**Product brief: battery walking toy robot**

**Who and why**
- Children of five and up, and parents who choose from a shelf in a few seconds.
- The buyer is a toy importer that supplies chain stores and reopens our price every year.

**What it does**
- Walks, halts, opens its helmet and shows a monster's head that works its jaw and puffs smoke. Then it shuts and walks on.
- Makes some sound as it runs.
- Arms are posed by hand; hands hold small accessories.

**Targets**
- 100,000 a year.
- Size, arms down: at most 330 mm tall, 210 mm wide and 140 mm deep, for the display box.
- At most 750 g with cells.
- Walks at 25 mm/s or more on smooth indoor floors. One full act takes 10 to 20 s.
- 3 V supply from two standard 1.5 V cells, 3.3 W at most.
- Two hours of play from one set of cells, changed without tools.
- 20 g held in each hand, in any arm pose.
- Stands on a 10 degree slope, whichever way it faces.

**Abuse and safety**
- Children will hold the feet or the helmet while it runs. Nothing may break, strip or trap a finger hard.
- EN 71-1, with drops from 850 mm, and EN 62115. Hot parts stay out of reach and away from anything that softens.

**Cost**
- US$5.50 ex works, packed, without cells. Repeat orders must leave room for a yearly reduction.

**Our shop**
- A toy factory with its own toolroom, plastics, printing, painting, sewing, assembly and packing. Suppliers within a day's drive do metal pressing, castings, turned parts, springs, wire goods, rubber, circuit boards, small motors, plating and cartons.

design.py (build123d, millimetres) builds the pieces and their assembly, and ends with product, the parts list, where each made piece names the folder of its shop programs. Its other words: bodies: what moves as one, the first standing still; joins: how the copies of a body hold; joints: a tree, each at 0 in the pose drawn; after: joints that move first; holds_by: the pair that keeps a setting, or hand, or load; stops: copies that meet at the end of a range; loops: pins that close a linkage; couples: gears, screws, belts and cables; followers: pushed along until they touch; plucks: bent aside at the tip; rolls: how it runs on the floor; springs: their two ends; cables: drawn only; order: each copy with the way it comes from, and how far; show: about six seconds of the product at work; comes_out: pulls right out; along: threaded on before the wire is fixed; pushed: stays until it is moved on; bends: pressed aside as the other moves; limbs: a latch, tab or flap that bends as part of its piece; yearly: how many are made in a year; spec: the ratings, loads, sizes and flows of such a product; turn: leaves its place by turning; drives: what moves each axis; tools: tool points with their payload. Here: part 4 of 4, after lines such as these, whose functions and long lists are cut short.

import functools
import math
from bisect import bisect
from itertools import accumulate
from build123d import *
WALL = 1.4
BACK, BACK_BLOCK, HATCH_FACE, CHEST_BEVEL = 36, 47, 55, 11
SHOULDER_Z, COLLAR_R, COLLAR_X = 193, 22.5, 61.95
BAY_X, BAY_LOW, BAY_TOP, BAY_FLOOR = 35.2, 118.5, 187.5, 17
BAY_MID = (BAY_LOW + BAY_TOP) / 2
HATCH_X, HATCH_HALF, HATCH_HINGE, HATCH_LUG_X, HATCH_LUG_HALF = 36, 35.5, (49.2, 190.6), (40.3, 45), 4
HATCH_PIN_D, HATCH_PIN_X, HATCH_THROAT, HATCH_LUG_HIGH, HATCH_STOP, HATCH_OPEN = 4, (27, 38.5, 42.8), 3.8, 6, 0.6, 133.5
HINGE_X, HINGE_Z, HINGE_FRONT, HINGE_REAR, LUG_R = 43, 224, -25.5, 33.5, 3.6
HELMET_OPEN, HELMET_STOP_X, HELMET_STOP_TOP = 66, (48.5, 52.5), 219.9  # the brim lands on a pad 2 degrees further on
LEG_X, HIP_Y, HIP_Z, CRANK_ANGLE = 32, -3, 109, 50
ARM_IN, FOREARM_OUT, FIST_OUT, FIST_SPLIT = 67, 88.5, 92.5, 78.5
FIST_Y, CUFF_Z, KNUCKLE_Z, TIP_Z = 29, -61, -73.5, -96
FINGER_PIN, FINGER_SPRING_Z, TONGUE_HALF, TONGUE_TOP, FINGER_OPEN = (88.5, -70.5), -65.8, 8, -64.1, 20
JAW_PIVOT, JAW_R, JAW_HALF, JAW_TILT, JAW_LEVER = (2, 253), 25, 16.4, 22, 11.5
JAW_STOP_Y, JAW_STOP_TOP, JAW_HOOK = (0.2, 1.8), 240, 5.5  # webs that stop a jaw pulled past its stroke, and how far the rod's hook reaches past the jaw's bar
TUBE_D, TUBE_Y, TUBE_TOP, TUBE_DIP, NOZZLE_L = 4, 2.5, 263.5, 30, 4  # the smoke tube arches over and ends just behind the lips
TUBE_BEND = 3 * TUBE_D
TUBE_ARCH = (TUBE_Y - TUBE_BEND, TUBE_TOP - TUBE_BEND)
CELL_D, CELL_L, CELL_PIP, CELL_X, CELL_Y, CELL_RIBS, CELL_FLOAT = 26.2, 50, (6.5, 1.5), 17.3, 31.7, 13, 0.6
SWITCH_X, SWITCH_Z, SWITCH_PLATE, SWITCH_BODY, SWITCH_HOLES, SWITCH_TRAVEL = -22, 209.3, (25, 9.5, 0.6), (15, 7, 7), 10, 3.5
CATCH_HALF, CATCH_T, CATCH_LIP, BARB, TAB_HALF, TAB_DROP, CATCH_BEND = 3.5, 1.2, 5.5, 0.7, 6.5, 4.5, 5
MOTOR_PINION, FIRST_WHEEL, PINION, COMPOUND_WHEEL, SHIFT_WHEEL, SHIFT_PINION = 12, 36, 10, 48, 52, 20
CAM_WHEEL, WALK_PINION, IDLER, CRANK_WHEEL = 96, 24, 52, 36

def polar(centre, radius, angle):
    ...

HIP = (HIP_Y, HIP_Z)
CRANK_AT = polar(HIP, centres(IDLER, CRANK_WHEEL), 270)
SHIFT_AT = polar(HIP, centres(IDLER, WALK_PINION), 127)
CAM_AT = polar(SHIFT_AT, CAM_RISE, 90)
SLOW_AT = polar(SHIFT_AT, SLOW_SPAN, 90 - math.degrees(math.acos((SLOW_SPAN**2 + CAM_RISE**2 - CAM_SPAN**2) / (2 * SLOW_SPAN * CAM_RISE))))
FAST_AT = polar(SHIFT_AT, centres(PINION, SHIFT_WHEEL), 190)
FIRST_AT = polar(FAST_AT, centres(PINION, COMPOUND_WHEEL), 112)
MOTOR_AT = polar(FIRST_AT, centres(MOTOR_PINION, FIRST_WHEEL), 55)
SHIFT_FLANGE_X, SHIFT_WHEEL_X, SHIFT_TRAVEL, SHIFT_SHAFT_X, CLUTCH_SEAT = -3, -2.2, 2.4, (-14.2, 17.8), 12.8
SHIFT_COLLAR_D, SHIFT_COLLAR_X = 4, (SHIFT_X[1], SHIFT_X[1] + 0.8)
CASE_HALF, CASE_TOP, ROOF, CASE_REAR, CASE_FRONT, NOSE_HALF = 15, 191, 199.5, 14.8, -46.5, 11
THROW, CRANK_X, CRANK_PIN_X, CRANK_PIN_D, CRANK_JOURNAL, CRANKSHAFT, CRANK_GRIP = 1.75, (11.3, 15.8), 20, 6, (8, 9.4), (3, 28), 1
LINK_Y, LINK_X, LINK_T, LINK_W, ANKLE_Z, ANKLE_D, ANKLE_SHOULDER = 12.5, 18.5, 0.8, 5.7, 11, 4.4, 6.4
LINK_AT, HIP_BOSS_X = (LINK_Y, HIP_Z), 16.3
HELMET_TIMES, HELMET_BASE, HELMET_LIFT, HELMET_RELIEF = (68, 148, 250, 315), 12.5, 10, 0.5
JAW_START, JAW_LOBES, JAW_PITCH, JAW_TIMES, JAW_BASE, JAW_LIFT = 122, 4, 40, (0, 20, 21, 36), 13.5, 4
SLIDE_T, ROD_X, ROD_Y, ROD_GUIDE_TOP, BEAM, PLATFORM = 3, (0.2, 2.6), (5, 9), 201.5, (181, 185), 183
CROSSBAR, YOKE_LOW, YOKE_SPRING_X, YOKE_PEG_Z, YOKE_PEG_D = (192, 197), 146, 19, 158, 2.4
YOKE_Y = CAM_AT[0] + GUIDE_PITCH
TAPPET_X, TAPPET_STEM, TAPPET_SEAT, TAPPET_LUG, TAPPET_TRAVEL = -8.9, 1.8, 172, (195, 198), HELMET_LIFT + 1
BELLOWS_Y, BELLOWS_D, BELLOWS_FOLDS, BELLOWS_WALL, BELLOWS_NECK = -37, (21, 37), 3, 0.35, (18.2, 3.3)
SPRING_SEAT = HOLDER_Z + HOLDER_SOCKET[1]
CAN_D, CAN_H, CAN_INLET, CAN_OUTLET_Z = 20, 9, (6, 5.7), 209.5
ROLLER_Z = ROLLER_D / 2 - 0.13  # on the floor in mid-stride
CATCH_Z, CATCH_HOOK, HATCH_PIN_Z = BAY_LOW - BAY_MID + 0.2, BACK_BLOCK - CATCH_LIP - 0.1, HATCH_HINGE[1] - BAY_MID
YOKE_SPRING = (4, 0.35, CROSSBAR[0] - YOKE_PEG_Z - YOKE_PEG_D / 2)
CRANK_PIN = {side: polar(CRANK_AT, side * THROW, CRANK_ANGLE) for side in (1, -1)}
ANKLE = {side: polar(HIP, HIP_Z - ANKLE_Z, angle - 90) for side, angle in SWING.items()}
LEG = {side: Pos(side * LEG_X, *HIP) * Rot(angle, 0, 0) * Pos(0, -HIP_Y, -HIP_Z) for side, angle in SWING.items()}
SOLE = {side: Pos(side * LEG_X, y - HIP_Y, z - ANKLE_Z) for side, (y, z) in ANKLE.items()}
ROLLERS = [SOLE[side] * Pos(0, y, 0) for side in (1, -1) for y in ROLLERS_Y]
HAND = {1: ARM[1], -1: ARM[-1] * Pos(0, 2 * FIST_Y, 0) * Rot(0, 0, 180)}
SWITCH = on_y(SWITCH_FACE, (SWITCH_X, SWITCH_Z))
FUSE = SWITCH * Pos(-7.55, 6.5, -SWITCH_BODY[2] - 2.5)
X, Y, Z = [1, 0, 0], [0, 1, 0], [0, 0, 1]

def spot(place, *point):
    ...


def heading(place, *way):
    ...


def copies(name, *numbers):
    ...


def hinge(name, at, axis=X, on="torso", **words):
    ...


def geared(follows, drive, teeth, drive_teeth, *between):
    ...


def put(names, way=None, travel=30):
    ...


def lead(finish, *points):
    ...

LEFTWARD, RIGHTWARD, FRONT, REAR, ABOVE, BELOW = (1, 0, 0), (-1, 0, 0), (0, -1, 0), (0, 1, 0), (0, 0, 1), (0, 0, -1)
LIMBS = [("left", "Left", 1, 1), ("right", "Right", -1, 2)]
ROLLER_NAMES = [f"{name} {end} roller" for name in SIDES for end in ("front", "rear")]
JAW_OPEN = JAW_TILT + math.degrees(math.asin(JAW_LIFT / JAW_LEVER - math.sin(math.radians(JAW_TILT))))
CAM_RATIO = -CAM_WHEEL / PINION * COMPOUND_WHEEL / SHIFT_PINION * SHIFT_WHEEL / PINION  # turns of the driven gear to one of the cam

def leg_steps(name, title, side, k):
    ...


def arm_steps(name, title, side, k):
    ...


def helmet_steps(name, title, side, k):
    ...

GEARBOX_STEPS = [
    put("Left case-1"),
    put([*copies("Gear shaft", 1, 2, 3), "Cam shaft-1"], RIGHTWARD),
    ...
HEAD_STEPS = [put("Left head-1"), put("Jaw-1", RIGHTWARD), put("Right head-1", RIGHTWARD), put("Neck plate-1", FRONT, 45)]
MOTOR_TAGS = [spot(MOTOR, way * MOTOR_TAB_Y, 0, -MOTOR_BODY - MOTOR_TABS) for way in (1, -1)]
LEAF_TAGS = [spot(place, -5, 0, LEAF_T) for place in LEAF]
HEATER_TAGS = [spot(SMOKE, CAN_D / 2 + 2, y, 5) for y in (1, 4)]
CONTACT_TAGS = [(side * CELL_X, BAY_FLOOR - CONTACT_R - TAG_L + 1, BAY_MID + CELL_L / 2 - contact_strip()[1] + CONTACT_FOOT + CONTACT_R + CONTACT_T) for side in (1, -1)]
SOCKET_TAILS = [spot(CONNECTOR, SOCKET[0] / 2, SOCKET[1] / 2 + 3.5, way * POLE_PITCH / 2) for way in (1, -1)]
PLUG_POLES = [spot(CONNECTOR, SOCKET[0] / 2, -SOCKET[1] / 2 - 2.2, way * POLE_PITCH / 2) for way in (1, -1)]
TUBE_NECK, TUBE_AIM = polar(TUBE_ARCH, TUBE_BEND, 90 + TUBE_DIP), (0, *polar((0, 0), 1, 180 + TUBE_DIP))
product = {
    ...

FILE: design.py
    "bodies": {
        "torso": ["Rear shell-1"],
        "switch": ["Switch knob-1"],
        "hatch": ["Hatch-1"],
        **{f"{name} cell": [f"Cell-{k}"] for name, _, _, k in LIMBS},
        "sequence": ["Sequence cam-1"],
        "slow gear": ["Compound gear-2"],
        "shift": ["Shift shaft-1", "Clutch spring-1"],
        "shift gear": ["Shift gear-1"],
        "drive": ["Compound gear-1"],
        "first gear": ["First gear-1"],
        "rotor": ["Motor shaft-1", "Motor pinion-1"],
        "walk pinion": ["Walk pinion-1"],
        "idler": ["Idler-1"],
        "stride": ["Crank gear-1", "Crankshaft-1", "Crank-1", "Crank-2"],
        "yoke": ["Yoke-1"],
        "tappet": ["Tappet-1", "Tappet spring-1"],
        "jaw rod": ["Jaw rod-1"],
        "jaw": ["Jaw-1"],
        **{f"{name} helmet": [f"{title} helmet-1", f"{title} window-1"] for name, title, _, k in LIMBS},
        **{f"{name} leg": [f"{title} outer leg-1", f"{title} inner leg-1", *copies("Leg screw", 3 * k - 2, 3 * k - 1, 3 * k)] for name, title, _, k in LIMBS},
        **{f"{name} sole": [f"Sole-{k}", f"Sole pin-{k}", f"Roller brake-{k}", *(copy for piece in ("Roller axle", "Pawl", "Pawl rivet") for copy in copies(piece, 2 * k - 1, 2 * k))] for name, _, _, k in LIMBS},
        **{f"{name} link": [f"Sole link-{k}"] for name, _, _, k in LIMBS},
        **{name: [f"Roller-{k}"] for k, name in enumerate(ROLLER_NAMES, 1)},
        **{f"{name} arm": [f"{title} arm-1", f"{title} arm cover-1", *copies("Arm screw", 2 * k - 1, 2 * k), *(f"{piece}-{k}" for piece in ("Friction ring", "Shoulder washer", "Shoulder screw", "Finger pin", "Finger spring"))] for name, title, _, k in LIMBS},
        **{f"{name} finger": [f"Finger-{k}"] for name, _, _, k in LIMBS},
    },
    "joins": [
        ["Left head-1", "Right head-1", "glue"],
        ["Hatch-1", "Rear shell-1", "snap"],
        *[[f"Roller axle-{k}", f"Sole-{(k + 1) // 2}", "snap"] for k in range(1, 5)],
        ["Motor pinion-1", "Motor shaft-1", "press"],
        ["Smoke holder-1", "Bellows-1", "press"],
        ["Smoke unit-1", "Smoke holder-1", "glue"],
        *[[shaft, "Left case-1", "press"] for shaft in (*copies("Gear shaft", 1, 2, 3), "Cam shaft-1", "Hip rod-1", "Link rod-1")],
        *[[pin, "Rear shell-1", "press"] for pin in copies("Helmet pin", 1, 2)],
        *[[rivet_copy, "Rear shell-1", "stake"] for rivet_copy in copies("Switch rivet", 1, 2)],
        *[[f"Pawl rivet-{k}", f"Pawl-{k}", "stake"] for k in range(1, 5)],
        *[[f"Pawl rivet-{2 * k - 1}", f"Roller brake-{k}", "stake"] for k in (1, 2)],
        ["Socket-1", "Left case-1", "glue"],
        ["Plug-1", "Socket-1", "press"],
        ["Capacitor-1", "Motor-1", "solder"],
        ["Fuse-1", "Switch-1", "solder"],
        *[["Crankshaft-1", hub_copy, "press"] for hub_copy in ("Crank gear-1", "Crank-1", "Crank-2")],
        *[[f"{title} window-1", f"{title} helmet-1", "glue"] for _, title, _, _ in LIMBS],
        *[[f"Finger pin-{k}", f"{title} arm-1", "press"] for _, title, _, k in LIMBS],
    ],
    "joints": [
        {"name": "switch", "type": "slide", "on": "torso", "moves": "switch", "at": spot(SWITCH, 0, 0, 0), "axis": list(RIGHTWARD), "range": [0, SWITCH_TRAVEL]},
        *[hinge(name, (0, *at)) for name, at in [("sequence", CAM_AT), ("slow gear", SLOW_AT), ("drive", FAST_AT), ("first gear", FIRST_AT), ("rotor", MOTOR_AT), ("walk pinion", SHIFT_AT), ("idler", HIP)]],
        {"name": "shift", "type": "slide", "on": "torso", "moves": "shift", "at": [0, *SHIFT_AT], "axis": X, "range": [0, SHIFT_TRAVEL]},
        hinge("shift gear", (0, *SHIFT_AT), on="shift"),
        hinge("stride", (0, *CRANK_AT)),
        hinge("hatch", (0, *HATCH_HINGE), range=[0, HATCH_OPEN], after={"catch": CATCH_BEND}, holds_by=["Hatch-1", "Rear shell-1"]),
        *[{"name": f"{name} cell", "type": "slide", "on": "torso", "moves": f"{name} cell", "at": [side * CELL_X, CELL_Y, BAY_MID], "axis": Y, "range": [0, BACK_BLOCK - BAY_FLOOR],
           "comes_out": True, "after": {"catch": CATCH_BEND, "hatch": HATCH_OPEN}, "holds_by": [f"Cell contact-{k}", f"Cell-{k}"]} for name, _, side, k in LIMBS],
        {"name": "yoke", "type": "slide", "on": "torso", "moves": "yoke", "at": [0, YOKE_Y, CASE_TOP], "axis": Z, "range": [0, HELMET_LIFT]},
        {"name": "tappet", "type": "slide", "on": "yoke", "moves": "tappet", "at": [TAPPET_X, CAM_AT[0], TAPPET_SEAT], "axis": Z, "range": [0, TAPPET_TRAVEL]},
        {"name": "jaw rod", "type": "slide", "on": "torso", "moves": "jaw rod", "at": [sum(ROD_X) / 2, sum(ROD_Y) / 2, CASE_TOP], "axis": Z, "range": [0, JAW_LIFT]},
        hinge("jaw", (0, *JAW_PIVOT), range=[0, math.ceil(JAW_OPEN)]),
        *[hinge(f"{name} helmet", (side * HINGE_X, 0, HINGE_Z), [0, side, 0], range=[0, HELMET_OPEN]) for name, _, side, _ in LIMBS],
        *[hinge(f"{name} leg", (side * LEG_X, *HIP)) for name, _, side, _ in LIMBS],
        *[hinge(f"{name} sole", (side * LEG_X, *ANKLE[side]), on=f"{name} leg") for name, _, side, _ in LIMBS],
        *[hinge(f"{name} link", (side * LINK_X, *LINK_AT)) for name, _, side, _ in LIMBS],
        *[hinge(name, spot(place, 0, 0, ROLLER_Z), on=name.split()[0] + " sole") for name, place in zip(ROLLER_NAMES, ROLLERS)],
        *[hinge(f"{name} arm", (side * COLLAR_X, 0, SHOULDER_Z), list(RIGHTWARD), holds_by=[f"Friction ring-{k}", "Rear shell-1"]) for name, _, side, k in LIMBS],
        *[hinge(f"{name} finger", spot(HAND[side], FINGER_PIN[0], FIST_Y, FINGER_PIN[1]), heading(HAND[side], 0, -1, 0), f"{name} arm", range=[0, FINGER_OPEN]) for name, _, side, _ in LIMBS],
    ],
    "limbs": [{
        "name": "catch", "of": "Hatch-1", "box": [[-TAB_HALF - 0.5, CATCH_HOOK - 4, CATCH_Z - TAB_DROP - 0.5], [TAB_HALF + 0.5, HATCH_FACE - WALL - 0.1, CATCH_Z + CATCH_T + 0.6]],
        "at": [0, HATCH_FACE - WALL, BAY_MID + CATCH_Z + CATCH_T / 2], "axis": list(RIGHTWARD), "range": [0, CATCH_BEND],
    }],
    "stops": [
        *[{"joint": "tappet", "at": end, "between": ["Tappet-1", "Yoke-1"]} for end in (0, TAPPET_TRAVEL)],
        {"joint": "hatch", "at": HATCH_OPEN, "between": ["Hatch-1", "Rear shell-1"]},
        *[{"joint": "switch", "at": end, "between": ["Switch knob-1", "Switch-1"]} for end in (0, SWITCH_TRAVEL)],
        *[{"joint": f"{name} finger", "at": end, "between": [f"Finger-{k}", f"{title} {piece}-1"]} for name, title, _, k in LIMBS for end, piece in ((0, "arm cover"), (FINGER_OPEN, "arm"))],
    ],
    "couples": [
        geared("first gear", "drive", PINION, COMPOUND_WHEEL, "First gear-1", "Compound gear-1"),
        geared("rotor", "first gear", MOTOR_PINION, FIRST_WHEEL, "Motor pinion-1", "First gear-1"),
        geared("shift gear", "drive", SHIFT_WHEEL, PINION, "Shift gear-1", "Compound gear-1"),
        geared("slow gear", "shift gear", COMPOUND_WHEEL, SHIFT_PINION, "Compound gear-2", "Shift gear-1"),
        geared("sequence", "slow gear", CAM_WHEEL, PINION, "Sequence cam-1", "Compound gear-2"),
        geared("idler", "walk pinion", IDLER, WALK_PINION, "Idler-1", "Walk pinion-1"),
        geared("stride", "idler", CRANK_WHEEL, IDLER, "Crank gear-1", "Idler-1"),
        *[{"follows": f"{name} helmet", "drive": "yoke", "ratio": HELMET_OPEN / HELMET_LIFT, "between": [f"{title} helmet-1", "Yoke-1"]} for name, title, _, _ in LIMBS],
    ],
    "followers": [
        {"joint": "shift", "between": ["Shift gear-1", "Sequence cam-1"], "toward": -1},
        {"joint": "walk pinion", "between": ["Walk pinion-1", "Shift gear-1"], "pushed": True},
        {"joint": "yoke", "between": ["Tappet-1", "Sequence cam-1"], "toward": -1},
        {"joint": "jaw rod", "between": ["Jaw rod-1", "Sequence cam-1"], "toward": -1},
        {"joint": "jaw", "between": ["Jaw-1", "Jaw rod-1"], "toward": 1},
    ],
    "loops": [
        *[{"between": [f"{name} leg", "stride"], "type": "slot", "at": [side * (CRANK_PIN_X - 2), *CRANK_PIN[side]], "axis": X, "along": heading(LEG[side], 0, 0, 1)} for name, _, side, _ in LIMBS],
        *[{"between": [f"{name} link", f"{name} sole"], "at": spot(SOLE[side], side * (LINK_X - LEG_X), LINK_Y, ANKLE_Z), "axis": X} for name, _, side, _ in LIMBS],
    ],
    "plucks": [["Reed-1", "Compound gear-2"]],
    "bends": [*[[f"Pawl-{k}", f"Roller-{k}"] for k in range(1, 5)], *[[f"Roller brake-{k}", f"Roller-{2 * k - 1}"] for k in (1, 2)], ["Bellows-1", "Jaw rod-1"], ["Heater leaf-1", "Shift shaft-1"], ["Heater leaf-2", "Shift shaft-1"]],
    "rolls": {"along": list(FRONT), "wheels": [[name, f"Roller-{k}"] for k, name in enumerate(ROLLER_NAMES, 1)]},
    "springs": [
        {"copy": "Clutch spring-1", "from": ["shift", [SHIFT_COLLAR_X[1], *SHIFT_AT]], "to": ["torso", [CLUTCH_SEAT, *SHIFT_AT]]},
        {"copy": "Tappet spring-1", "from": ["tappet", [TAPPET_X, CAM_AT[0], TAPPET_SEAT]], "to": ["yoke", [TAPPET_X, CAM_AT[0], TAPPET_LUG[0]]]},
        {"copy": "Bellows spring-1", "from": ["jaw rod", [0, BELLOWS_Y, PLATFORM + BELLOWS_WALL]], "to": ["torso", [0, BELLOWS_Y, SPRING_SEAT]]},
        *[{"copy": f"Yoke spring-{k}", "from": ["torso", [side * YOKE_SPRING_X, YOKE_Y, CROSSBAR[0] - YOKE_SPRING[2]]], "to": ["yoke", [side * YOKE_SPRING_X, YOKE_Y, CROSSBAR[0]]]} for _, _, side, k in LIMBS],
        *[{"copy": f"Finger spring-{k}", "from": [f"{name} arm", spot(HAND[side], FIST_SPLIT, FIST_Y, FINGER_SPRING_Z)], "to": [f"{name} finger", spot(HAND[side], FIST_OUT - WALL, FIST_Y, FINGER_SPRING_Z)]} for name, _, side, k in LIMBS],
    ],
    # One rail: two C cells in series, 3 V, 1.1 A running, through the 1.6 A resettable fuse and the slide switch, which also stops the toy.
    # The rear shell's two leads, from the switch and from the minus contact's tag, end in the keyed plug; its socket is on the gearbox.
    # Motor, 0.6 A: socket -> red lead -> motor -> black lead -> socket; 100 nF across its tags.
    # Smoke heater, 0.5 A: motor's plus tag -> heater leaves, closed while the helmet is open -> heater -> motor's minus tag.
    # The leads are 26 AWG, and none crosses a joint. The last cable is the silicone smoke tube, 2 mm in the bore.
    "cables": [
        lead("red plastic", (CONTACT_TAGS[1], (0, 0, 1)), ((-25, 13, 198), (-0.6, 0.5, 1)), (spot(FUSE, -2.5, -6, -0.3), (0, 1, 0))),
        lead("red plastic", (spot(SWITCH, 0, 0, -SWITCH_BODY[2] - 4), (0.6, -1, 0)), ((0, 18, 207), (1, 0, -0.2)), ((35, 6, 192), (0.3, -0.6, -1)), ((33, -24, 173), (-0.3, -1, -0.2)), ((24, -36, 168), (-1, 0, -0.1)), (PLUG_POLES[0], (0, 1, 0))),
        lead("black plastic", (CONTACT_TAGS[0], (0.3, 0, 1)), ((27, 10, 192), (1, -0.1, -0.2)), ((33, 1, 181), (0.1, -1, -1)), ((31, -24, 168), (-0.2, -1, -0.2)), ((24, -35.5, 165), (-1, 0, 0)), (PLUG_POLES[1], (0, 1, 0))),
        lead("red plastic", (SOCKET_TAILS[0], (0.6, 1, 0)), ((27, -16, 164), (1, 0, -0.4)), ((50, -14, 154), (0.8, -0.1, -1)), (MOTOR_TAGS[0], (-0.6, -1, -0.5))),
        lead("black plastic", (SOCKET_TAILS[1], (0.6, 1, -0.2)), ((26, -18, 161), (1, -0.5, -0.2)), ((46, -31, 158), (1, -0.5, -0.5)), (MOTOR_TAGS[1], (0, 0, -1))),
        lead("red plastic", (MOTOR_TAGS[0], (0.2, 1, -0.5)), ((42, 0, 136), (-1, 0.7, -0.1)), ((26, 8, 133), (-1, 0.1, -0.4)), (LEAF_TAGS[0], (-0.7, 0, -1))),
        lead("yellow plastic", (LEAF_TAGS[1], (0.6, 0, 1)), ((25, -5, 160), (0.2, -0.2, 1)), ((26, -18, 180), (0, -0.7, 1)), ((23, -30, 202), (-0.5, -0.3, 1)), (HEATER_TAGS[1], (-1, 0, 0))),
        lead("black plastic", (HEATER_TAGS[0], (1, 0, 0)), ((25, -37, 200), (0.6, 0, -1)), ((40, -32, 172), (0.4, 0.2, -1)), ((48, -32, 156), (0.3, -0.3, -1)), (MOTOR_TAGS[1], (0, -0.3, -1))),
        {"d": TUBE_D, "finish": "white rubber", "through": [["torso", [0, y, z], list(way)] for y, z, way in [
            (BELLOWS_Y + CAN_D / 2 + 4, CAN_OUTLET_Z, REAR), (TUBE_Y - TUBE_BEND, CAN_OUTLET_Z, REAR), (TUBE_Y, CAN_OUTLET_Z + TUBE_BEND, ABOVE),
            (TUBE_Y, TUBE_ARCH[1], ABOVE), (TUBE_ARCH[0], TUBE_TOP, FRONT), (*TUBE_NECK, TUBE_AIM), (*polar(TUBE_NECK, NOZZLE_L, 180 + TUBE_DIP), TUBE_AIM)]]},
    ],
    "drives": [
        # The motor's 2 mN m at 7,200 rpm, after the first two stages (14.4:1, 80%)
        {"joint": "drive", "by": ["Motor-1", "Motor shaft-1"], "rated": 0.023, "peak": 0.07, "speed": 3000},
    ],
    "tools": [{"on": f"{title} arm cover-1", "at": spot(HAND[side], FIST_SPLIT, FIST_Y, (KNUCKLE_Z + TIP_Z) / 2), "payload_kg": 0.02} for _, title, side, _ in LIMBS],
    "order": [
        put("Rear shell-1"),
        put(["Bridge contact-1", *copies("Cell contact", 1, 2)], REAR, 35),
        put(copies("Contact rivet", 1, 2, 3, 4), REAR, 35),
        put(["Switch-1", "Switch knob-1"], REAR, 15),
        put(copies("Switch rivet", 1, 2), REAR, 15),
        put("Fuse-1", FRONT, 30),
        {"group": "mechanism", "steps": [
            *GEARBOX_STEPS,
            *(step for limb in LIMBS for step in leg_steps(*limb)),
            {"group": "head", "steps": HEAD_STEPS},
            {"put": ["@head"], "path": [[0, JAW_HOOK + 1.7, 0], [0, 0, 45]]},
        ]},
        put("@mechanism", FRONT, 90),
        put(copies("Gearbox screw", 1, 2), FRONT, 70),
        put("Plug-1", FRONT, 20),
        *(step for limb in LIMBS for step in arm_steps(*limb) + helmet_steps(*limb)),
        put("Front shell-1", FRONT, 70),
        put(copies("Torso screw", 1, 2, 3, 4), REAR, 90),
        put("Cell-1", REAR, 40),
        put("Cell-2", REAR, 40),
        {"put": ["Hatch-1"], "turn": {"at": [0, *HATCH_HINGE], "axis": X, "angle": 120}, "path": [[0, 0, -5.3], [0, 15, 0]]},
    ],
    "show": [
        {"move": {"switch": SWITCH_TRAVEL}, "seconds": 0.3},
        {"move": {"drive": round(75 * CAM_RATIO), "roll": 88}, "seconds": 2, "steady": True},
        {"move": {"drive": round(150 * CAM_RATIO), "left arm": 70, "right arm": 125}, "seconds": 1.2, "steady": True},
        {"move": {"drive": round(245 * CAM_RATIO), "left finger": FINGER_OPEN, "right finger": FINGER_OPEN}, "seconds": 1.6, "steady": True},
        {"move": {"drive": round(295 * CAM_RATIO), "left arm": 0, "right arm": 0, "left finger": 0, "right finger": 0}, "seconds": 1, "steady": True},
        {"move": {"drive": round(360 * CAM_RATIO), "roll": 162}, "seconds": 1.6, "steady": True},
    ],
    "spec": {"size": [187, 124, 300], "grams": 620, "volts": 3, "watts": 3.3},
}
